**Background**

Network switches take plug-in transceivers in standard SFP cages. We need the 1000BASE-SX type, which joins one switch port to a pair of multimode fibres. Technicians swap it from the front while the switch runs. It is a commodity, and price decides most orders. Volume is 500,000 a year.

**Goals**

- Carry 1.25 GBd at 850 nm over 550 m of 50 µm fibre.
- Take two LC plugs (IEC 61754-20): axes 6.25 mm apart, ferrules 1.25 mm, each pressing with up to 6 N.
- Release by one finger, without tools, at 10 N or less; stay shut against 2 N; stay locked while fibres are plugged in.
- Keep dust out of the ports in transport.
- Carry two labels, each at least 25 mm long.

**Constraints**

- Cage (INF-8074): opening 14.0 x 8.95 mm; shell 13.4 x 8.5 mm, reaching 47.5 mm behind the stop. The cage's tongue catches a triangular post 2.6 mm wide and long, 0.65 mm high, with its holding face 2.5 mm behind the stop.
- Card edge 9.2 x 1.0 mm, ending 41.8 mm behind the holding face. The last 10 mm of the underside is open for the host's socket.
- Latched, hold 90 N. Insertion at most 18 N, extraction at most 12.5 N.
- Outside the cage, latched and with ports open: at most 11 mm ahead of the stop, 2.5 mm below the shell and 3 mm above it. Neighbours stand 16.25 mm apart.
- Mass at most 20 g.
- Supply 3.1 to 3.5 V, at most 1 W and 300 mA. Case temperature -5 to 85 °C.
- Close the gap to the cage against radio interference.
- The maker produces small precision metal and plastic parts and assembles them by hand. It cannot mould a clear, heat-resistant wall thinner than 1.0 mm.

# The design

### What the cage and the plugs leave free

The standards fix the shell, post, card and ports. I choose how the post retracts, what carries the optics and what closes the box. Lengths count from the nose's front, with the cage stop at 8.0 mm; heights count from the shell's underside.

Four loads matter:

- 90 N on the latch post
- 6 N from each ferrule
- up to 18 N forwards on the card during insertion
- 12.5 N of drag on the shell during extraction

The ports' floors lie only 2.07 mm above the underside (4.45 - 4.77/2), so a latch has to hang mostly below the nose, within the 2.5 mm allowed there.

### Options weighed

| Choice | Taken | Rejected, and why |
|---|---|---|
| Enclosure | Cast roof and nose, wrapped in 0.15 mm sheet | Two cast halves: a 0.6 mm floor takes four times the height under the card, and contact springs become an extra piece |
| Release | Wire bail working a rocker | Push button: 16.25 - 13.7 leaves 2.55 mm between noses, too little for fingers to pull. Sliding wedge: it must push the host's tongue down 0.65 mm, so the finger force depends on each cage |
| Ferrule and lens | Opaque barrel, separate clear lens | One clear piece: the LC plug allows a 3.1 mm barrel, so the wall is at most (3.1 - 1.25)/2 = 0.93 mm, under the maker's 1.0 |
| Ferrule push | Steel comb into a bulkhead | Through the cans' leads: 6 N would stand on solder joints for years |

### Holding 90 N, letting go to a finger

The rocker's pivots lie in two hooks under the nose. The post's holding face is 4.8 mm behind them. The pull acts 0.37 mm above the pivot axis, so it turns the post outward, into the cage's tongue.

The weakest section is the rocker's arm, 4.2 x 1.1 mm. The pull's offset gives 90 x 1.03 = 92 N·mm and the floor's reaction adds about 25. On 0.85 mm³ that is 139 MPa; with 19 MPa of direct tension, about 160 MPa. Die-cast zinc yields near 210 MPa cold, but loses about a third of its strength by 95 °C, so at 85 °C nothing may be left in hand. The arm has to grow: at 1.4 mm thick it would see about 110 MPa. Each pivot sees 45/1.33 = 34 MPa in shear. A lug taking its half alone sees 45 x 0.89/0.65 = 62 MPa in bending.

The bail's bottom bar has a crank of 1.0 mm throw. It turns idle for 14°, then presses the rocker's paddle. At 90° the rocker has tipped about 12° and the post has risen 4.8 x sin 12° = 1.0 mm, to about 0.3 mm inside the shell. The paddle ends in a hollow that is then concentric with the bail's axis, so pushing further loads nothing.

The open bail is the handle; its grip stands 8 mm ahead of the nose. With fibres plugged in, the grip lands on the plugs after about 40°, while some 0.2 mm of post is still out.

Shut, the grip sits behind a ridge of 0.3 mm radius. It has to ride over 0.24 mm of interference, which the wire legs give. I estimate 3 to 6 N, depending on friction.

### Keeping 6 N off the laser

Each barrel centres ferrule, lens and can on one axis. Its 6.2 mm body cannot pass the 4.77 mm port, so it enters from behind, and its 3.8 mm collar passes a 4.0 mm hole in the bulkhead. A comb then slides up between collar and bulkhead and takes the push. The neck keeps 0.08 mm of play across and along, so the casting never squeezes the lens.

The lens's convex face has an apex radius of 0.66 mm. At an index of 1.64 its power is 0.64/0.66 = 0.97 per mm. The can moves 0.2 mm along and 0.08 mm across for focus and alignment before it is glued.

### One sheet for floor, springs and lock

The cover is also the contact spring, the latch's return spring and its own lock:

- **Contact:** six top fingers stand 0.57 mm out, against 0.45 mm of free height. Three on each side stand 0.41 mm out, against 0.3 mm. Two humps on top press as well.
- **Return:** a leaf from the floor presses the rocker up ahead of its pivots. A nib on the rocker stands in the leaf's window and keeps the pivots in their open hooks.
- **Lock:** a tab on each side is set in before a pillar of the body. Extraction drag loads it end on: 6.3 N on 1.1 x 0.15 mm is 38 MPa.
- **Entry:** the floor's rear end turns up as a ramp over the cage's lip.

The strip is 0.15 mm, so the 0.6 mm corners are four thicknesses.

### Card and heat

The card lies on four seats with one M1.6 screw. On extraction its shoulders bear on the pillars. On insertion the screw's clamp has to hold it: 18 N at a friction of 0.15 needs 120 N. The tightening torque for that, and how much clamp the FR4 keeps when hot, are still to be settled. Heat leaves through the zinc roof and the cover to the cage. A pocket above the card makes room for components and saves about 2 g.

### Pieces and processes at 500,000 a year

| Piece | Material | Process and what it asks |
|---|---|---|
| Body | Zinc, nickel plated | Hot-chamber die casting; it fills the 0.6 mm roof over the barrels. Bays and hooks open forwards to one slide; screw hole drilled and tapped |
| Cover | 301 spring steel | Progressive die, closed on a mandrel; one thickness, slots wider than the strip |
| Bail | 301 spring steel, 0.8 mm | Wire former; one bend radius |
| Grip | PA6 | Moulded over the wire's ends |
| Latch | Zinc, nickel plated | Die casting, parted on its middle plane |
| Ferrule barrel (2) | PPS-GF40 | Injection moulding; two core pins, walls of about 0.7 mm or more |
| Lens (2) | PPSU | Injection moulding between diamond-turned inserts; a flat for the gate; 1.65 mm at its thinnest, over the maker's 1.0 |
| Retainer | 304 steel, 0.8 mm | Blanking; webs wider than the thickness |
| Board | FR4, four layers | Panel, reflow, routed |
| Dust plug | TPE | Injection moulding; cored prongs, each with a stepped crest, for which the mould costs more |
| Labels (2) | PET, 0.1 mm | Steel-rule die; the top label has round corners |

Bought: an 850 nm laser with monitor diode and a photodiode with amplifier, both in TO-46 cans, and an ISO 7045 M1.6 x 4 screw.

### Assembly, with the body as the jig

1. Glue the lens into each barrel; align and glue the can.
2. Slide both barrels into the upturned body from behind and press the retainer in.
3. Lay the board over the leads and drive the screw. Only then solder, with sprung gauge plugs holding the barrels back on the retainer.
4. Lay the bail in its forks and lean their tips in by 0.15 mm each. The 0.88 mm eye then has a 0.58 mm mouth under a 0.8 mm wire.
5. Slide the rocker into its hooks and stick on the top label.
6. Slide the cover on from the rear until the leaf snaps over the nib; set the tabs.
7. Program through the card edge, add the side label and the dust plug.

### Check against the brief

| Target | Verdict |
|---|---|
| 1.25 GBd, 550 m | To be tested |
| LC ports | Drawn to fit: axes 6.25 mm apart, bores 1.255 mm. That leaves 0.005 mm between the two diameters, so the moulded bore's tolerance has to be proved with gauges |
| 6 N per ferrule | Met: the collar bears on about 1.6 mm² of the comb, and 6/1.6 = 3.8 MPa, against a yield near 200 for 304 steel |
| Release at 10 N or less, shut against 2 N | Estimated 3 to 6 N; to be tested |
| Locked with fibres in | To be tested: only about 0.2 mm of post stays out if the bail is forced onto the plugs |
| Dust | To be tested: the plug fills both square ports. Plain prongs would leave the channels for the LC levers above them open, up to 4.55 mm wide, so each prong has a crest that fills its channel to 2.1 mm behind the window in the nose's top. There the crest leaves (2.75 - 2.57)/2 = 0.09 mm on each side. The latch's channel opens into the ports' floors from below, so the prongs also reach 11.0 - 9.3 = 1.7 mm over the barrels' noses. How much dust still gets in behind the prongs, and the plug's fit and hold, have to be tried |
| Labels of 25 mm | Met: 35.5 and 28.1 mm |
| Shell and post | Post, height and 47.5 mm length met. Width missed by 0.1 mm: 13.4 mm bare, but 13.5 over the side label. Cover and body have to step in under the label, or the buyer has to allow it |
| Card and open underside | Met: card ends at 52.3 mm; 10.1 mm open |
| Hold 90 N | Not shown: about 160 MPa against a yield of 210 cold, but near 150 at 85 °C. The rocker's arm has to be thickened, then tested hot |
| Insertion 18 N, extraction 12.5 N | To be tested, once the drag of the cover's fingers is worked out |
| Room outside the cage | Met latched: 9.45 mm ahead, 2.0 below, 2.3 above; 13.7 mm wide. During release the paddle dips to 2.8 mm below and the bail's legs to 3.9 mm |
| 20 g | Met: about 16 g, summed over the pieces; the card's components, not drawn, add less than 1 g |
| 1 W, 300 mA at 3.1 to 3.5 V | Estimated 0.5 W, or 0.5/3.3 = 150 mA; to be tested |
| Swap while the switch runs | Open: the card's ground pads must touch first, and no pads are in the model yet |
| -5 to 85 °C | To be tested |
| Interference | To be tested |
| Price | Not costed |

Still open: the short side fingers can take a set if the module is forced hard against one side of the cage. They have to become longer than their 2.0 mm before release.

Trade-offs I accept: the separate lens adds a glue joint. The housing is not sealed; only the cans are.

design.py (build123d, millimetres) builds the pieces and their assembly, and ends with product, the parts list, where each made piece names the folder of its shop programs. Its other words: bodies: what moves as one, the first standing still; joins: how the copies of a body hold; joints: a tree, each at 0 in the pose drawn; after: joints that move first; holds_by: the pair that keeps a setting, or hand, or load; loose: taken away before the rest moves; flexible: thin and springy; stops: copies that meet at the end of a range; followers: pushed along until they touch; order: each copy with the way it comes from, and how far; show: about six seconds of the product at work; stands: false if it is held, hung or bolted down; mounted: what a wall, door or bench holds; set: formed after fitting; bends: pressed aside as the other moves; part_of: the larger machine; limbs: a latch, tab or flap that bends as part of its piece; yearly: how many are made in a year; spec: the ratings, loads, sizes and flows of such a product; turn: leaves its place by turning; tools: tool points with their payload.

FILE: design.py
"""1000BASE-SX SFP fibre transceiver. Sizes count from the nose's front (y) and the cover's underside (z)."""
from math import atan2, cos, degrees, radians, sin, tan

from build123d import *


# SFP module, INF-8074
WIDTH, HEIGHT = 13.4, 8.5
STOP = 8.0
REAR = STOP + 47.5
SHOULDER = STOP + 2.5  # the latch post's holding face
POST_W, POST_L, POST_H, POST_FLAT, POST_TAIL = 2.6, 2.6, 0.65, 0.7, 0.2  # a triangle in plan, with a ramp behind its flat
CARD_W, CARD_T, CARD_Z, CARD_END = 9.2, 1.0, 2.25, SHOULDER + 41.8

# LC duplex receptacle, IEC 61754-20; the transmitter is on the left
PORT_X, PORT_Z = 6.25 / 2, 4.45
PORT, PORT_R, BAY_DRAFT = 4.77, 0.3, 0.25  # plated, it is 4.75 at the mouth and 4.65 at the plug's front
EAR_W, WINDOW_W, LEVER_W = 4.55, 4.6, 2.8
CATCH = 3.4
FERRULE_STOP, FERRULE_BORE, FERRULE_L = CATCH + 9.9, 1.255, 4.0

# Cover
SHEET, BEND_R, TONGUE_R, PLAY = 0.15, 0.6, 1.2, 0.05
SEAM = 0.4
ROOT = 10.1  # fingers and leaf start here
FINGER_W = 1.7
TOP_FINGERS = [SEAM / 2 + FINGER_W / 2 + 2.0 * i for i in range(3)]
SIDE_FINGERS = [2.2 + 2.3 * i for i in range(3)]
CORNER_Z = 0.8  # the floor and its corners run on to the stop
VEE_TIP, VEE_END, RAIL_FRONT = (SEAM / 2, 18.3), (5.9, 22.9), 23.6
LIP_X, LIP_H = 5.0, 1.05
HUMP_X, HUMP_W, HUMP_WINDOW_W, HUMP_Y = 2.3, 1.6, 2.8, (11.2, 17.3)
HOLE_AT, HOLE_D = (4.4, 19.4), 1.6
FLOOR_END, SKIRT_END, SKIRT_Z, TAIL_Z, SKIRT_R = 44.2, 53.3, 0.8, 3.7, 0.7
LOCK_Y, LOCK_TOP, LOCK_X, TAB_Z, TAB_W = (41.5, 43.4), 2.6, 5.6, 1.45, 1.1
LEAF_W, LEAF_SLIT, POST_WINDOW_W, POST_WINDOW_Y = 6.2, 0.4, 3.0, (ROOT, SHOULDER + POST_L + 0.2)
RAMP_W = 11.2
# Tongues, from the root: (length, degrees that the sheet then turns outward)
TOP_FLARE = [(0.3, 21), (1.6, 0)]
SIDE_FLARE = [(0.4, 15), (1.6, 0)]
HUMP = [(1.2, 21), (2.1, -32), (1.6, 0)]  # the ground spring's crown stands 0.7 proud; the cage presses it down 0.25
LOCK_TAB = [(0.35, -25), (1.17, 0)]  # set in before its pillar, it keeps the cover at the lugs
LEAF = [(2.3, 50), (2.5, -57), (2.35, 23), (0.45, 0)]  # as fitted, sprung 0.4 against the latch, which it returns
RAMP = [(0.3, -45), (1.15, 0)]  # the floor's end lifts the module over the cage's lip

# Body
DRAFT, CORE_DRAFT, PARTING = 0.5, 1.5, 7.9
NOSE_W, NOSE_L, SCOOP_R, LAND_END, WINDOW_END = 13.7, 6.8, 1.8, 8.6, 5.9
INSIDE_W, TOP, BOTTOM = WIDTH - 2 * (SHEET + PLAY), HEIGHT - SHEET - PLAY, SHEET + PLAY
BODY_END = REAR - 0.4
RIDGE_R = 0.3  # along the nose's top edge: the grip snaps over it with about 4 N, and the legs then rest on it
RELIEF, RELIEF_END = 0.2, 12.8  # room for the cover's sides to spring in with their fingers
ARROW_Y, ARROW_R, ARROW_DEPTH = 7.4, 0.9, 0.15
GROOVE_X, GROOVE_Z = (LIP_X - 0.3, LIP_X + 0.55), HEIGHT - LIP_H - 0.1
BULKHEAD_Y, NECK_D = (14.1, 14.9), 4.0
ENTRY, ENTRY_DROP = (2.5, 3.2), 0.45  # a barrel goes in low for the length of its nose, so that the roof behind stays thick
RETAINER_W, RETAINER_T, RETAINER_TOP, RETAINER_R, PRESS = 11.5, 0.8, 5.7, 0.4, 0.04
SLOT_Y = BULKHEAD_Y[0] - RETAINER_T - PLAY, BULKHEAD_Y[0]
CHANNEL_W, CHANNEL_FRONT, CHANNEL_TOP = 4.4, 4.0, 2.7
LEVER_END, LEVER_TOP = 11.0, 7.6
RIM_Z, ROOF_Z, POCKET_W, POCKET_Y = 5.8, 7.3, 8.4, (25.3, BODY_END - 1)
PILLAR_X, PILLAR_Y, SEATS_Y = 5.2, (42.9, 44.1), [(25.5, 26.9), (41.7, 43.5)]
PILLAR_BEVEL = (0.5, 0.2)  # across and along: the lock tab's tip swings in past it, and then bears on it end on
SCREW_Y, BOSS_D, TAP_DEPTH, DRILL_D, DRILL_DEPTH = 35.0, 3.6, 3.55, 1.25, 4.1
SCREW_D, SCREW_L, SCREW_HEAD_D, SCREW_HEAD_H = 1.6, 4, 3.2, 1.3
LUG_X, LUG_H, LUG_CHAMFER, TOE_X, TOE_FRONT = (4.9, 6.4), 2.0, 1.0, 5.5, 5.3
PILLAR_Z, FORK_H, TOOTH, CHEEK_X = 0.45, 1.5, 0.7, 3.35
EYE_PLAY, STAKE = 0.08, 0.15  # the tips of a fork lean in by STAKE, clear of the wire

# Bail
WIRE, WIRE_R = 0.8, 1.0
BAIL_X, BAIL_FRONT, KNEE_Z = (NOSE_W - WIRE) / 2, -1.05, 7.8
BAIL_AXIS = (2.0, -WIRE / 2 - PLAY)
BAIL_FORK_X = (4.0, 5.4)
THROW, CRANK_X = 1.0, (2.2, 3.5)  # the crank points forward, and turns 14 degrees before it meets the latch
OPEN, SWING = 90, 173  # the post is in at OPEN; pushed on, the bail swings away under the nose until its feet meet the hooks
CRANK = (BAIL_AXIS[0] - THROW, BAIL_AXIS[1])
GRIP_D, GRIP_L, GRIP_MOUTH = 2.3, 10.6, 0.2
GRIP_AT = (2.95, HEIGHT + GRIP_D / 2 + 0.02)
GRIP_PLACE = Location((0, *GRIP_AT), (degrees(atan2(GRIP_AT[1] - KNEE_Z, GRIP_AT[0] - BAIL_FRONT)), 0, 0))

# Latch rocker
PIVOT_D, WEB, TIP = 1.3, 1.2, 12
PIVOT = (5.7, -(PIVOT_D + EYE_PLAY) / 2)
LATCH_W, HUB_W, LATCH_FRONT, PADDLE_T, BELLY, HEEL_Z, ARM_Z, TAIL_T = 4.2, 6.4, 0.7, 0.7, -1.5, -0.3, 1.25, 0.6
NIB_W, NIB_H, NIB_Y, NIB_FLAT = 1.6, 0.45, (4.6, 5.2), 0.2  # stands in a window of the leaf, and keeps the pivots in their hooks
NIB_WINDOW_W, NIB_WINDOW_Y = NIB_W + 0.6, (NIB_Y[0] - 0.2, NIB_Y[1])
# The paddle ends in a hollow about the bail's axis, where the crank turns on without tipping it further
DWELL, DWELL_R = Vector(PIVOT) + (Vector(BAIL_AXIS) - Vector(PIVOT)).rotate(Axis.Z, -TIP), THROW + WIRE / 2
PADDLE_Z = DWELL.Y - DWELL_R - PADDLE_T

# Optics
BARREL_NOSE_D, COLLAR_D, COLLAR_T, WAIST_D = 2.95, 3.8, 0.8, 3.0
BARREL_PLAY = 0.08  # in the bulkhead, across and along, so that nothing squeezes the lens
STEP_D, STEP_END, BARREL_D, BARREL_END = 5.2, 15.7, 6.2, 18.9  # the step keeps the gate's stub clear
CAN_Y, CAN_D, CAN_L, CAN_RIM_D, CAN_RIM_T = 19.3, 4.6, 2.7, 5.4, 0.25  # TO-46, leads on a circle of 2.54
LENS_Y, LENS_D, LENS_FLAT, GLUE = (14.2, 16.3), 2.2, 0.55, 0.015  # the flat leaves room for a gate's stub of 0.5, and lets the air out of the seat
DOME_D, DOME_R = 1.5, 0.66  # a paraboloid, which at index 1.64 images the chip, 1.2 ahead of the can's rim, on the fibre
APERTURE_D = (0.5, 1.0)  # the ferrule's end rests round it
POCKET_FLOOR, ALIGN = 16.4, 0.08  # the can is aligned within ALIGN across and 0.2 along, then glued
LEAD_D, LEAD_R, LEAD_HOLE, LEAD_STEP, LEAD_ROWS = 0.4, 0.5, 0.7, 0.9, (22.0, 23.3, 24.3)
# Leads: across, up, and the row of holes that each is bent down into
LASER_LEADS = [(x, up, row) for up, row in zip((-LEAD_STEP, LEAD_STEP), LEAD_ROWS) for x in (-LEAD_STEP, LEAD_STEP)]
RECEIVER_LEADS = LASER_LEADS + [(0, 1.27, LEAD_ROWS[2])]

# Board
BOARD_W, BOARD_FRONT, BOARD_SHOULDER, BOARD_R, SCREW_HOLE = 12.0, 20.4, PILLAR_Y[0] - PLAY, 0.5, 1.8

# Dust plug and labels
PLUG_W, PLUG_H, PLUG_Y, PLUG_R, DIMPLE_R, DIMPLE_DEPTH = 12.4, 7.3, (-5.1, -1.5), 0.4, 0.9, 0.3
PLUG_STEP, PRONG, PRONG_L, PRONG_BORE, CREST_L = 5.0, 4.6, 11.0, 3.2, 8.0  # the prongs reach over the barrels' noses
RIB_R, RIB_L, RIB_SQUEEZE = 0.35, 4.0, 0.1
FILM = 0.1
TOP_LABEL_W, TOP_LABEL_Y, TOP_LABEL_R = 8.9, (17.8, 53.3), 1.0
SIDE_LABEL_Y, SIDE_LABEL_Z, SIDE_LABEL_R = (12.3, 40.4), (2.0, 7.0), 1.9


def both(half):
    return -half, half


def span(pair):
    return abs(pair[1] - pair[0])


def mid(pair):
    return sum(pair) / 2


def block(xs, ys, zs, draft=0):
    """A block that narrows from the first height to the second."""
    with BuildPart() as part:
        with BuildSketch(Plane((mid(xs), mid(ys), zs[0]), (1, 0, 0), (0, 0, zs[1] - zs[0]))):
            Rectangle(span(xs), span(ys))
        extrude(amount=span(zs), taper=draft)
    return part.part


def facing_rear(x, y, z):
    return Plane((x, y, z), (1, 0, 0), (0, 1, 0))


def bay(end=BULKHEAD_Y[0]):
    """The right LC bay as the die's slide leaves it: port, way for the plug's ears, way for its lever, seat for the barrel."""
    with BuildPart() as part:
        for width, zs, depth in [(PORT, (PORT_Z - PORT / 2, PORT_Z + PORT / 2), end), (EAR_W, (PORT_Z, PARTING), WINDOW_END),
                                 (LEVER_W, (PORT_Z, HEIGHT + 1), CATCH + PLAY), (LEVER_W, (PORT_Z, LEVER_TOP), LEVER_END)]:
            with BuildSketch(facing_rear(PORT_X, 0, mid(zs))):
                RectangleRounded(width, span(zs), PORT_R)
            extrude(amount=depth, taper=BAY_DRAFT)
        with BuildSketch(facing_rear(PORT_X, BULKHEAD_Y[0], PORT_Z)):
            Circle(NECK_D / 2)
        extrude(amount=span(BULKHEAD_Y))
    return part.part


def window():
    return block([PORT_X + x for x in both(WINDOW_W / 2)], (CATCH, WINDOW_END), (HEIGHT, LEVER_TOP), DRAFT)


def groove():
    return block(GROOVE_X, (VEE_END[1], REAR), (TOP, GROOVE_Z), CORE_DRAFT)


def scoop():
    with BuildPart() as part:
        with Locations((0, 0, HEIGHT)):
            Cylinder(SCOOP_R, NOSE_W + 2, rotation=(0, 90, 0))
    return part.part


def make_body(staked=True):
    half, seat, neck = INSIDE_W / 2, CARD_Z + CARD_T, NOSE_L - 0.5
    with BuildPart() as body:
        # Nose, neck and roof, drafted from the parting line
        add(block(both(NOSE_W / 2), (0, NOSE_L), (PARTING, 0), DRAFT))
        add(block(both(NOSE_W / 2), (0, NOSE_L), (PARTING, HEIGHT), DRAFT))
        add(block(both(half), (neck, BULKHEAD_Y[1] + 0.1), (PARTING, BOTTOM), DRAFT))
        fillet(body.edges().filter_by(Axis.Y).group_by(Axis.Z)[1], BEND_R)
        add(block(both(half), (neck, BODY_END), (PARTING, RIM_Z), DRAFT))
        for top, end in (HEIGHT, LAND_END), (TOP, BODY_END):
            with BuildSketch(Plane.XZ.offset(-neck)):
                with Locations((0, PARTING)):
                    Trapezoid(INSIDE_W, top - PARTING, 45, align=(Align.CENTER, Align.MIN))
            extrude(amount=neck - end)
        for z in 0, HEIGHT:
            add(block((half - RELIEF, WIDTH), (LAND_END + 0.2, RELIEF_END), (PARTING, z), -DRAFT), mode=Mode.SUBTRACT)
        # Top: label recess, groove for the cover's lip, ridge and scoop for the bail
        add(block(both(GROOVE_X[1]), (TOP_LABEL_Y[0] - 0.2, REAR), (TOP, TOP - FILM)), mode=Mode.SUBTRACT)
        add(groove(), mode=Mode.SUBTRACT)
        with Locations((0, SCOOP_R + RIDGE_R, HEIGHT)):
            Cylinder(RIDGE_R, NOSE_W - 2 * PLAY, rotation=(0, 90, 0))
        add(scoop(), mode=Mode.SUBTRACT)
        # LC bay, and the window whose front edge is the plug's catch
        add(bay(), mode=Mode.SUBTRACT)
        add(window(), mode=Mode.SUBTRACT)
        # Underside: channel for the latch, slot for the retainer, face and cradle for the barrel, pocket over the board
        add(block(both(CHANNEL_W / 2), (CHANNEL_FRONT, mid(SLOT_Y)), (0, CHANNEL_TOP), DRAFT), mode=Mode.SUBTRACT)
        for front, back, top, width in (*SLOT_Y, RETAINER_TOP, RETAINER_W), (BULKHEAD_Y[1], POCKET_Y[0], RIM_Z, 2 * WIDTH):
            lean = top * tan(radians(DRAFT))
            with BuildSketch(Plane.YZ):
                Polygon((front - lean, 0), (back + lean, 0), (back, top), (front, top), align=None)
            extrude(amount=width / 2, mode=Mode.SUBTRACT)
        for z, end in (PORT_Z, BARREL_END + ENTRY[0] + 0.2), (PORT_Z - ENTRY_DROP, POCKET_Y[0] + PLAY):
            with BuildSketch(facing_rear(PORT_X, BULKHEAD_Y[1], z)):
                Circle(BARREL_D / 2 + PLAY)
            extrude(amount=end - BULKHEAD_Y[1], mode=Mode.SUBTRACT)
        add(block(both(POCKET_W / 2), POCKET_Y, (RIM_Z, ROOF_Z), CORE_DRAFT), mode=Mode.SUBTRACT)
        # Seats for the board, and the pillar that the lock tab bears on
        flank, (front, back) = half - 0.02, PILLAR_Y
        for ys in SEATS_Y:
            add(block((PILLAR_X, flank), ys, (RIM_Z, seat), DRAFT))
        with BuildSketch(Plane.XY.offset(RIM_Z)):
            Polygon((PILLAR_X, front), (flank - PILLAR_BEVEL[0], front), (flank, front + PILLAR_BEVEL[1]), (flank, back), (PILLAR_X, back), align=None)
        extrude(amount=PILLAR_Z - RIM_Z, taper=DRAFT)
        # The lug stops on the cage. With its cheek and toe it is a hook, open to the front, that takes the latch's pull
        back, under = PIVOT[0] + (PIVOT_D + EYE_PLAY) / 2, -PIVOT_D - EYE_PLAY
        add(block((CHEEK_X, LUG_X[0]), (back, STOP - 0.2), (1, -FORK_H)))
        with BuildSketch(Plane.YZ.offset(LUG_X[0])):
            Polygon((back, 1), (back, -LUG_H), (STOP - LUG_CHAMFER, -LUG_H), (STOP, LUG_CHAMFER - LUG_H), (STOP, 1), align=None)
        extrude(amount=span(LUG_X))
        with BuildSketch(Plane.YZ.offset(TOE_X)):
            Polygon((back, under), (TOE_FRONT, under), (TOE_FRONT, under - 0.4), (back - 0.3, -LUG_H), (back, -LUG_H), align=None)
        extrude(amount=LUG_X[1] - TOE_X)
        # The bail's fork is cast open; its tips are bent in after fitting, and only keep the wire from dropping
        eye, lean, root, tip = (WIRE + EYE_PLAY) / 2, STAKE * staked, -BAIL_AXIS[1], -FORK_H - BAIL_AXIS[1]
        with BuildSketch(Plane.YZ.offset(BAIL_FORK_X[0])):
            with Locations(BAIL_AXIS):
                Polygon((0, root), (0, 0), (eye, 0), (eye - lean, tip), (eye - lean + TOOTH - PLAY, tip), (eye + TOOTH, 0), (eye + TOOTH + PLAY, root), align=None)
                Circle(eye, mode=Mode.SUBTRACT)
            mirror(about=Plane.YZ.offset(BAIL_AXIS[0]))
        extrude(amount=span(BAIL_FORK_X))
        split(bisect_by=Plane.YZ)
        mirror(about=Plane.YZ)
        # Arrows: light goes out on the left and in on the right
        with BuildSketch(Plane.XY.offset(HEIGHT)):
            for side in (-1, 1):
                with Locations((side * PORT_X, ARROW_Y - side * ARROW_R / 4)):
                    RegularPolygon(ARROW_R, 3, rotation=side * 90)
        extrude(amount=-ARROW_DEPTH, mode=Mode.SUBTRACT)
        # Boss for the board's screw
        with BuildSketch(Plane((0, SCREW_Y, ROOF_Z), z_dir=(0, 0, -1))):
            Circle(BOSS_D / 2)
        extrude(amount=ROOF_Z - seat, taper=CORE_DRAFT)
        with Locations(Plane((0, SCREW_Y, seat), z_dir=(0, 0, -1))):
            CounterBoreHole(DRILL_D / 2, SCREW_D / 2, TAP_DEPTH, DRILL_DEPTH)
    return body.part


def strip(points, radius):
    """The cover's sheet seen on edge; the points follow its middle."""
    with BuildSketch() as section:
        with BuildLine():
            FilletPolyline(*points, radius=radius + SHEET / 2)
        trace(line_width=SHEET)
    return section.sketch


def tongue(runs, width, radius=TONGUE_R):
    """A tongue that leaves its root along -y; outward is +z."""
    points, angle = [(0, 0)], 0
    for length, turn in runs:
        y, z = points[-1]
        points.append((y - length * cos(radians(angle)), z + length * sin(radians(angle))))
        angle += turn
    with BuildPart() as part:
        with BuildSketch(Plane.YZ):
            add(strip(points, radius))
        extrude(amount=width / 2, both=True)
    return part.part


def make_cover(tabs_set=True):
    side, top, floor = (WIDTH - SHEET) / 2, HEIGHT - SHEET / 2, SHEET / 2
    wrap = [(0, floor), (side, floor), (side, top)]
    lip = [(LIP_X + SHEET / 2, top), (LIP_X + SHEET / 2, HEIGHT - LIP_H)]
    with BuildPart() as cover:
        # The right half: closed on top at the front, a rail with a lip behind
        for points, front, back in (wrap + [(SEAM / 2, top)], STOP, RAIL_FRONT), (wrap + lip, RAIL_FRONT, REAR):
            with BuildSketch(Plane.XZ.offset(-front)):
                add(strip(points, BEND_R))
            extrude(amount=front - back)
        # Top: the V that opens on the label, and the window of the humped spring
        with BuildSketch(Plane.XY.offset(HEIGHT)):
            Polygon((0, VEE_TIP[1]), VEE_TIP, VEE_END, (VEE_END[0], RAIL_FRONT), (0, RAIL_FRONT), align=None)
            with Locations((HUMP_X, mid(HUMP_Y))):
                Rectangle(HUMP_WINDOW_W, span(HUMP_Y))
        extrude(amount=-SHEET, mode=Mode.SUBTRACT)
        # Side: the rear is open for the host's connector
        with BuildSketch(Plane.YZ) as opening:
            Polygon((FLOOR_END, -1), (REAR + 1, -1), (REAR + 1, TAIL_Z + 2), (REAR, TAIL_Z + 2), (REAR, TAIL_Z), (SKIRT_END, TAIL_Z),
                    (SKIRT_END, SKIRT_Z), (FLOOR_END, SKIRT_Z), align=None)
            fillet([v for v in opening.vertices() if (round(v.X, 1), round(v.Y, 1)) in [(REAR, TAIL_Z), (SKIRT_END, SKIRT_Z)]], SKIRT_R)
        extrude(amount=WIDTH, mode=Mode.SUBTRACT)
        # Room for the fingers, the leaf, the lock tab and the latch post
        for xs, ys, zs in [((0, WIDTH), (0, ROOT), (CORNER_Z, HEIGHT + 1)), ((0, LEAF_W / 2 + LEAF_SLIT), (0, ROOT), (-1, 1)),
                           ((LOCK_X, WIDTH), LOCK_Y, (-1, LOCK_TOP)), ((0, POST_WINDOW_W / 2), POST_WINDOW_Y, (-1, 1))]:
            add(block(xs, ys, zs), mode=Mode.SUBTRACT)
        with Locations([(x, ROOT, top) for x in TOP_FINGERS]):
            add(tongue(TOP_FLARE, FINGER_W))
        with Locations([Location((side, ROOT, z), (0, 90, 0)) for z in SIDE_FINGERS]):
            add(tongue(SIDE_FLARE, FINGER_W))
        with Locations((HUMP_X, HUMP_Y[1], top)):
            add(tongue(HUMP, HUMP_W))
        with Locations(Location((LEAF_W / 4, ROOT, floor), (0, 180, 0))):
            add(tongue(LEAF, LEAF_W / 2))
        add(block((0, NIB_WINDOW_W / 2), NIB_WINDOW_Y, (-LUG_H, 0)), mode=Mode.SUBTRACT)
        with Locations(Location((RAMP_W / 4, FLOOR_END, floor), (180, 0, 0))):
            add(tongue(RAMP, RAMP_W / 2, BEND_R))
        if tabs_set:
            with Locations(Location((side, LOCK_Y[0], TAB_Z), (0, 90, 180))):
                add(tongue(LOCK_TAB, TAB_W))
        else:
            add(block((side - floor, side + floor), (LOCK_Y[0], LOCK_Y[0] + sum(run[0] for run in LOCK_TAB)), [TAB_Z + z for z in both(TAB_W / 2)]))
        mirror(about=Plane.YZ)
        with Locations((*HOLE_AT, HEIGHT)):
            Hole(HOLE_D / 2, 2 * SHEET)
    return cover.part


def bail_corners():
    """The wire's corners, from one end in the grip round to the other."""
    y, z = BAIL_AXIS
    right = [(CRANK_X[0], *CRANK), (CRANK_X[1], y, z), (BAIL_X, y, z), (BAIL_X, BAIL_FRONT, z), (BAIL_X, BAIL_FRONT, KNEE_Z),
             (BAIL_X, *GRIP_AT), (WIRE / 2, *GRIP_AT)]
    return [(-x, y, z) for x, y, z in reversed(right)] + right

def make_bail():
    with BuildPart() as bail:
        with BuildLine() as path:
            FilletPolyline(*bail_corners(), radius=WIRE_R)
        with BuildSketch(path.line ^ 0):
            Circle(WIRE / 2)
        sweep()
    return bail.part

def make_grip():
    """Moulded over the two ends of the wire."""
    with BuildPart() as grip:
        Cylinder(GRIP_D / 2, GRIP_L, rotation=(0, 90, 0))
        fillet(grip.edges().filter_by(GeomType.CIRCLE), 0.2)
        with Locations(Plane.YZ.offset(GRIP_L / 2), Plane.ZY.offset(GRIP_L / 2)):
            Hole(WIRE / 2, (GRIP_L - WIRE) / 2)
        # Each mouth opens only away from the wire's bend, so that its slide can leave
        with Locations([(x, 0, 0) for x in both(GRIP_L / 2)]):
            add(Rot(0, 90, 0) * Cylinder(WIRE / 2 + GRIP_MOUTH, 2 * GRIP_MOUTH, 180, align=(Align.CENTER, Align.MIN, Align.CENTER)), mode=Mode.SUBTRACT)
    return grip.part


def make_latch():
    """The crank presses its paddle down, and the post at the other end goes up into the body. At rest its arm lies on the cover's floor."""
    y, end, face = PIVOT[0], SHOULDER + POST_L, PADDLE_Z + PADDLE_T
    with BuildPart() as latch:
        with BuildSketch(Plane.YZ):
            Polygon((LATCH_FRONT, PADDLE_Z), (DWELL.X + 0.6, PADDLE_Z), (DWELL.X + 1.2, BELLY), (y + 0.3, BELLY), (y + 1.7, SHEET), (end, SHEET),
                    (end, SHEET + TAIL_T), (SHOULDER - 0.4, ARM_Z), (y + 0.8, ARM_Z), (y - 0.8, HEEL_Z), (DWELL.X, HEEL_Z), (DWELL.X, face),
                    (LATCH_FRONT, face), align=None)
            with Locations(DWELL):
                Circle(DWELL_R, mode=Mode.SUBTRACT)
        extrude(amount=LATCH_W / 2)
        # Hub, pivot, and the web that backs the pivot against the pull as far as the hook
        for under, over, reach in (y + 0.3, y + 1.3, HUB_W / 2), (y, y, TOE_X - 0.2):
            with BuildSketch(Plane.YZ.offset(LATCH_W / 2)):
                Polygon((y - WEB, BELLY + PLAY), (under, BELLY + PLAY), (over, HEEL_Z), (y - WEB, HEEL_Z), align=None)
            extrude(amount=reach - LATCH_W / 2, taper=DRAFT)
        with BuildSketch(Plane.YZ):
            with Locations(PIVOT):
                Circle(PIVOT_D / 2)
        extrude(amount=LUG_X[1])
        # Nib, with a ramp behind for the leaf to ride over
        with BuildSketch(Plane.YZ):
            Polygon((NIB_Y[0], BELLY), (NIB_Y[0], BELLY - NIB_H), (NIB_Y[0] + NIB_FLAT, BELLY - NIB_H), (NIB_Y[1], BELLY), align=None)
        extrude(amount=NIB_W / 2)
        # Post
        with BuildSketch(Plane.XY.offset(SHEET)):
            Polygon((0, SHOULDER), (POST_W / 2, SHOULDER), (POST_TAIL / 2, end), (0, end), align=None)
        extrude(amount=-SHEET - POST_H)
        with BuildSketch(Plane.YZ):
            Polygon((SHOULDER + POST_FLAT, -POST_H), (end, -POST_H), (end, SHEET), align=None)
        extrude(amount=POST_W, mode=Mode.SUBTRACT)
        mirror(about=Plane.YZ)
    return latch.part


def make_barrel():
    """Centres the ferrule, the lens and the can on one axis. The shop moulds no clear, heat-proof wall as thin as the LC nose,
    so barrel and lens are two pieces"""
    tip, waist, neck, shoulder = FERRULE_STOP - FERRULE_L, BULKHEAD_Y[0] - RETAINER_T, BULKHEAD_Y[0], BULKHEAD_Y[1] + BARREL_PLAY
    nose, bore, seat, pocket, pilot = BARREL_NOSE_D / 2, FERRULE_BORE / 2, LENS_D / 2 + GLUE, CAN_D / 2 + ALIGN, (NECK_D - BARREL_PLAY) / 2
    with BuildPart() as barrel:
        with BuildSketch():
            Polygon((nose - 0.1, tip), (nose, tip + 0.2), (nose, waist - COLLAR_T), (COLLAR_D / 2, waist - COLLAR_T), (COLLAR_D / 2, waist - 0.1),
                    (COLLAR_D / 2 - 0.1, waist), (WAIST_D / 2, waist), (WAIST_D / 2, neck + PLAY), (pilot - 0.1, neck + PLAY), (pilot, neck + 0.2),
                    (pilot, shoulder), (STEP_D / 2, shoulder), (STEP_D / 2, STEP_END), (BARREL_D / 2, STEP_END), (BARREL_D / 2, BARREL_END),
                    (pocket + 0.03, BARREL_END), (pocket, POCKET_FLOOR), (seat + 0.2, POCKET_FLOOR), (seat, POCKET_FLOOR - 0.6), (seat, LENS_Y[0]),
                    (APERTURE_D[1] / 2, LENS_Y[0]), (APERTURE_D[0] / 2, FERRULE_STOP), (bore, FERRULE_STOP), (bore, tip + 0.15), (bore + 0.15, tip),
                    align=None)
        revolve(axis=Axis.Y)
    return barrel.part


def make_lens():
    front, apex = LENS_Y
    rim = apex - DOME_D ** 2 / (8 * DOME_R)
    with BuildPart() as lens:
        with BuildSketch():
            with BuildLine():
                Polyline((0, apex), (0, front), (LENS_D / 2, front), (LENS_D / 2, rim), (DOME_D / 2, rim))
                Bezier((DOME_D / 2, rim), (DOME_D / 4, apex), (0, apex))
            make_face()
        revolve(axis=Axis.Y)
        split(bisect_by=Plane.XY.offset(LENS_D / 2 - LENS_FLAT), keep=Keep.BOTTOM)
    return lens.part


def make_can(leads):
    """TO-46 can with its leads formed for the board; the lower two rise in a bow first, so that all can give."""
    with BuildPart() as can:
        for d, length in (CAN_D, -CAN_L), (CAN_RIM_D, CAN_RIM_T):
            with BuildSketch(facing_rear(0, CAN_Y, 0)):
                Circle(d / 2)
            extrude(amount=length)
        for x, z, row in leads:
            bow = [(x, CAN_Y + LEAD_STEP, z), (x, row - LEAD_STEP, 0)] if z < 0 else []
            with BuildLine() as path:
                FilletPolyline((x, CAN_Y, z), *bow, (x, row, max(z, 0)), (x, row, CARD_Z - 0.4 - PORT_Z), radius=LEAD_R)
            with BuildSketch(path.line ^ 0):
                Circle(LEAD_D / 2)
            sweep()
    return can.part


def lead_holes(side):
    return [(side * PORT_X + x, row) for x, _, row in (LASER_LEADS if side < 0 else RECEIVER_LEADS)]


def board_outline():
    right = [(BOARD_W / 2, BOARD_FRONT), (BOARD_W / 2, BOARD_SHOULDER), (CARD_W / 2, BOARD_SHOULDER), (CARD_W / 2, CARD_END)]
    with BuildSketch() as outline:
        Polygon(*right, *[(-x, y) for x, y in reversed(right)], align=None)
        fillet(outline.vertices(), BOARD_R)
    return outline.sketch


def make_board():
    with BuildPart() as board:
        with BuildSketch():
            add(board_outline())
            with Locations((0, SCREW_Y)):
                Circle(SCREW_HOLE / 2, mode=Mode.SUBTRACT)
            with Locations(lead_holes(-1) + lead_holes(1)):
                Circle(LEAD_HOLE / 2, mode=Mode.SUBTRACT)
        extrude(amount=CARD_T)
    return board.part


def retainer_corners():
    """(x, z, radius) round the comb; each barrel's waist lies in one of its gaps."""
    edge, gap = (RETAINER_W + PRESS) / 2, WAIST_D / 2 + PLAY
    right = [(edge, BOTTOM, RETAINER_R), (edge, RETAINER_TOP, RETAINER_R), (PORT_X + gap, RETAINER_TOP, RETAINER_R), (PORT_X + gap, PORT_Z - gap, WAIST_D / 2),
             (PORT_X - gap, PORT_Z - gap, WAIST_D / 2), (PORT_X - gap, RETAINER_TOP, RETAINER_R)]
    return right + [(-x, z, r) for x, z, r in reversed(right)]


def make_retainer():
    """Pressed in between the barrels' collars and the bulkhead, it traps the barrels and passes the ferrules' push to the body"""
    corners = retainer_corners()
    with BuildPart() as retainer:
        with BuildSketch():
            with BuildLine():
                FilletPolyline(*[c[:2] for c in corners], radius=[c[2] for c in corners], close=True)
            make_face()
        extrude(amount=RETAINER_T)
    return retainer.part


def make_screw():
    """ISO 7045 M1.6 x 4, with a locking patch"""
    with BuildPart() as screw:
        Cylinder(SCREW_HEAD_D / 2, SCREW_HEAD_H, align=(Align.CENTER, Align.CENTER, Align.MIN))
        fillet(screw.edges().sort_by(Axis.Z)[-1], SCREW_HEAD_H / 2)
        Cylinder(SCREW_D / 2, SCREW_L, align=(Align.CENTER, Align.CENTER, Align.MAX))
    return screw.part


def make_dust_plug():
    front, back = PLUG_Y
    with BuildPart() as plug:
        with BuildSketch(Plane.XZ.offset(-back)):
            with Locations((0, PLUG_H / 2)):
                RectangleRounded(PLUG_W, PLUG_H, PLUG_R + 0.1)
        extrude(amount=back - front, taper=DRAFT)
        fillet(plug.faces().sort_by(Axis.Y)[0].edges(), PLUG_R)
        # The step that seats on the nose, and the two hollow prongs
        with BuildSketch(facing_rear(0, back, PORT_Z)):
            RectangleRounded(2 * PORT_X + PLUG_STEP, PLUG_STEP, PLUG_R)
        extrude(amount=-back)
        with BuildSketch(facing_rear(0, 0, PORT_Z)):
            with GridLocations(2 * PORT_X, 0, 2, 1):
                RectangleRounded(PRONG, PRONG, PLUG_R)
        extrude(amount=PRONG_L, taper=DRAFT)
        chamfer(plug.edges().group_by(Axis.Y)[-1], 0.2)
        # A crest on each prong fills the ways for the LC plug's ears and lever, and runs on behind the window
        for width, top, end in (EAR_W, PARTING - PLAY, WINDOW_END - 0.2), (LEVER_W, LEVER_TOP - PLAY, CREST_L):
            with BuildSketch(facing_rear(0, back, mid((PORT_Z, top)))):
                with GridLocations(2 * PORT_X, 0, 2, 1):
                    RectangleRounded(width - 2 * PLAY, top - PORT_Z, PLUG_R)
            extrude(amount=end - back, taper=DRAFT)
        # The prongs are free in their bays, and grip by a rib on each side
        with Locations([(port + x, 0, PORT_Z) for port in both(PORT_X) for x in both(PORT / 2 + RIB_SQUEEZE - RIB_R)]):
            Cone(RIB_R, RIB_R - RIB_SQUEEZE, RIB_L, rotation=(-90, 0, 0), align=(Align.CENTER, Align.CENTER, Align.MIN))
        with BuildSketch(-facing_rear(0, PRONG_L, PORT_Z)):
            with GridLocations(2 * PORT_X, 0, 2, 1):
                Circle(PRONG_BORE / 2)
        extrude(amount=PRONG_L - back, taper=DRAFT, mode=Mode.SUBTRACT)
        with Locations((0, front + DIMPLE_DEPTH - DIMPLE_R, PLUG_H / 2)):
            Sphere(DIMPLE_R, mode=Mode.SUBTRACT)
    return plug.part


def make_top_label():
    with BuildPart() as label:
        with BuildSketch():
            RectangleRounded(span(TOP_LABEL_Y), TOP_LABEL_W, TOP_LABEL_R)
        extrude(amount=FILM)
    return label.part


def make_side_label():
    with BuildPart() as label:
        with BuildSketch() as outline:
            Rectangle(span(SIDE_LABEL_Y), span(SIDE_LABEL_Z))
            fillet(outline.vertices().group_by(Axis.Y)[-1], SIDE_LABEL_R)
        extrude(amount=FILM)
    return label.part


if __name__ == "__main__":
    module = Location((0, 0, LUG_H))
    left, right = (module * Location((x, 0, PORT_Z)) for x in both(PORT_X))
    barrel, lens = make_barrel(), make_lens()
    assembly = Compound(children=[
        module * make_body(),  # Body-1
        module * make_cover(),  # Cover-1
        module * make_bail(),  # Bail-1
        module * GRIP_PLACE * make_grip(),  # Grip-1
        module * make_latch(),  # Latch-1
        *[port * barrel for port in (left, right)],  # Ferrule barrel
        *[port * lens for port in (left, right)],  # Lens
        left * make_can(LASER_LEADS),  # Laser-1
        right * make_can(RECEIVER_LEADS),  # Receiver-1
        module * Location((0, BULKHEAD_Y[0], 0), (90, 0, 0)) * make_retainer(),  # Retainer-1
        module * Location((0, 0, CARD_Z)) * make_board(),  # Board-1
        module * Location((0, SCREW_Y, CARD_Z), (180, 0, 0)) * make_screw(),  # Board screw-1
        module * make_dust_plug(),  # Dust plug-1
        module * Location((0, mid(TOP_LABEL_Y), TOP - FILM), (0, 0, 90)) * make_top_label(),  # Top label-1
        module * Location((WIDTH / 2, mid(SIDE_LABEL_Y), mid(SIDE_LABEL_Z)), (90, 90, 0)) * make_side_label(),  # Side label-1
    ])

BAIL_HINGE = {"at": [0, BAIL_AXIS[0], BAIL_AXIS[1] + LUG_H], "axis": [1, 0, 0]}
UP, DOWN, AHEAD, BEHIND = [0, 0, 1], [0, 0, -1], [0, -1, 0], [0, 1, 0]
product = {
    "name": "1000BASE-SX SFP fibre transceiver",
    "yearly": 500000,
    "pieces": {
        "Body": {"folder": "body", "material": "zinc", "finish": "nickel", "set": True},
        "Cover": {"folder": "cover", "material": "stainless spring steel 301", "finish": "stainless steel", "flexible": True, "set": True},
        "Bail": {"folder": "bail", "material": "stainless spring steel 301", "finish": "stainless steel"},
        "Grip": {"folder": "grip", "material": "PA6", "finish": "#dcb88a plastic"},
        "Latch": {"folder": "latch", "material": "zinc", "finish": "nickel"},
        "Ferrule barrel": {"folder": "barrel", "material": "PPS-GF40", "finish": "#8a5a1c plastic"},
        "Lens": {"folder": "lens", "material": "PPSU", "finish": "#c8801e clear plastic"},
        "Laser": {"bought": "VCSEL 850 nm 1.25 Gb/s with monitor diode, TO-46, 2 V 6 mA", "finish": "gold", "material": "steel", "grams": 0.3},
        "Receiver": {"bought": "PIN photodiode 850 nm with transimpedance amplifier, TO-46, 3.3 V 25 mA", "finish": "gold", "material": "steel", "grams": 0.3},
        "Retainer": {"folder": "retainer", "material": "stainless steel 304", "finish": "stainless steel"},
        "Board": {"folder": "board", "material": "FR4", "finish": "green"},
        "Board screw": {"bought": "ISO7045 M1.6x4"},
        "Dust plug": {"folder": "dust_plug", "material": "TPE", "finish": "#26262e plastic"},
        "Top label": {"folder": "top_label", "material": "PET", "finish": "white plastic"},
        "Side label": {"folder": "side_label", "material": "PET", "finish": "white plastic"},
    },
    "bodies": {"module": ["Body-1"], "bail": ["Bail-1", "Grip-1"], "latch": ["Latch-1"], "plug": ["Dust plug-1"]},
    "joins": [
        ["Grip-1", "Bail-1", "overmould"],
        ["Cover-1", "Body-1", "stake"],  # two lock tabs are set against the pillars
        ["Laser-1", "Ferrule barrel-1", "glue"], ["Receiver-1", "Ferrule barrel-2", "glue"],
        ["Lens-1", "Ferrule barrel-1", "glue"], ["Lens-2", "Ferrule barrel-2", "glue"],
        ["Retainer-1", "Body-1", "press"],
        ["Laser-1", "Board-1", "solder"], ["Receiver-1", "Board-1", "solder"],
        ["Top label-1", "Body-1", "glue"], ["Side label-1", "Cover-1", "glue"],
    ],
    "joints": [
        {"name": "plug", "type": "slide", "on": "module", "moves": "plug", "at": [0, 0, PORT_Z + LUG_H], "axis": AHEAD, "range": [0, 22], "loose": True},
        {"name": "bail", "type": "hinge", "on": "module", "moves": "bail", **BAIL_HINGE, "range": [0, SWING], "after": {"plug": 22},
         "holds_by": ["Grip-1", "Body-1"]},
        {"name": "latch", "type": "hinge", "on": "module", "moves": "latch", "at": [0, PIVOT[0], PIVOT[1] + LUG_H], "axis": [1, 0, 0], "range": [0, TIP]},
    ],
    "limbs": [{"name": "legs", "of": "Bail-1", "box": [[-NOSE_W, 2 * BAIL_FRONT, KNEE_Z - WIRE / 2], [NOSE_W, NOSE_L, HEIGHT + GRIP_D]],
               "at": [0, BAIL_FRONT, KNEE_Z - WIRE / 2], "axis": [1, 0, 0], "range": [0, 5], "with": ["Grip-1"]}],
    "followers": [{"joint": "latch", "between": ["Latch-1", "Bail-1"], "toward": -1}, {"joint": "legs", "between": ["Grip-1", "Body-1"], "toward": -1}],
    "bends": [["Cover-1", "Latch-1"]],
    "stops": [{"joint": "bail", "at": angle, "between": ["Bail-1", "Body-1"]} for angle in (0, SWING)],
    # The body is the jig: the leads are soldered from below, once the board is fixed and sprung gauge plugs hold the barrels back on the retainer
    "order": [
        *[{"group": name, "steps": [{"put": [f"Ferrule barrel-{n}"]}, *[{"put": [copy], "from": BEHIND, "travel": 6} for copy in (f"Lens-{n}", can)]]}
          for n, name, can in [(1, "transmitter", "Laser-1"), (2, "receiver", "Receiver-1")]],
        {"group": "handle", "steps": [{"put": ["Bail-1"]}, {"put": ["Grip-1"], "from": UP, "travel": 3}]},
        {"put": ["Body-1"]},
        *[{"put": [name], "path": [[0, ENTRY[0], 0], [0, 0, -ENTRY_DROP], [0, ENTRY[1], 0], [0, 0, -12]]} for name in ("@transmitter", "@receiver")],
        {"put": ["Retainer-1"], "from": DOWN, "travel": 8},
        {"put": ["Board-1"], "from": DOWN, "travel": 8},
        {"put": ["Board screw-1"], "from": DOWN, "travel": 10},
        {"put": ["@handle"], "turn": {**BAIL_HINGE, "angle": OPEN}, "from": DOWN, "travel": 6},
        {"put": ["Latch-1"], "path": [[0, -1.1, 0], [0, 0, -6]]},
        {"put": ["Top label-1"], "from": UP, "travel": 3},
        {"put": ["Cover-1"], "from": BEHIND, "travel": 55},
        {"put": ["Side label-1"], "from": [1, 0, 0], "travel": 3},
        {"put": ["Dust plug-1"], "from": AHEAD, "travel": 14},
    ],
    "show": [{"move": {"plug": 22}, "seconds": 1.5}, {"move": {"bail": OPEN}, "seconds": 1.5}, {"move": {"bail": 0}, "seconds": 1.5},
             {"move": {"plug": 0}, "seconds": 1.5}],
    # The host's cage holds the body by way of cover and latch
    "stands": False, "mounted": ["Body-1"], "part_of": "network switch",
    "spec": {
        "mates": [["Cover-1", "SFP module"], ["Body-1", "LC adapter"]],
        "swap": {"pull": AHEAD, "grip": "Grip-1", "release": "bail", "tools": False},
        "volts": 3.3, "watts": 0.5, "grams": 16,  # the case is earthed by the cage, and kept apart from the circuit's ground
        "work": [{"drive": "bail", "by": "finger", "out": "latch", "travel": 11.5}],
        "loads": [{"on": "Latch-1", "newtons": 90, "way": BEHIND, "at": [0, SHOULDER, LUG_H - POST_H / 2]},
                  {"on": "Board-1", "newtons": 18, "way": AHEAD},
                  *[{"on": f"Ferrule barrel-{n}", "newtons": 6, "way": BEHIND} for n in (1, 2)]],
    },
}
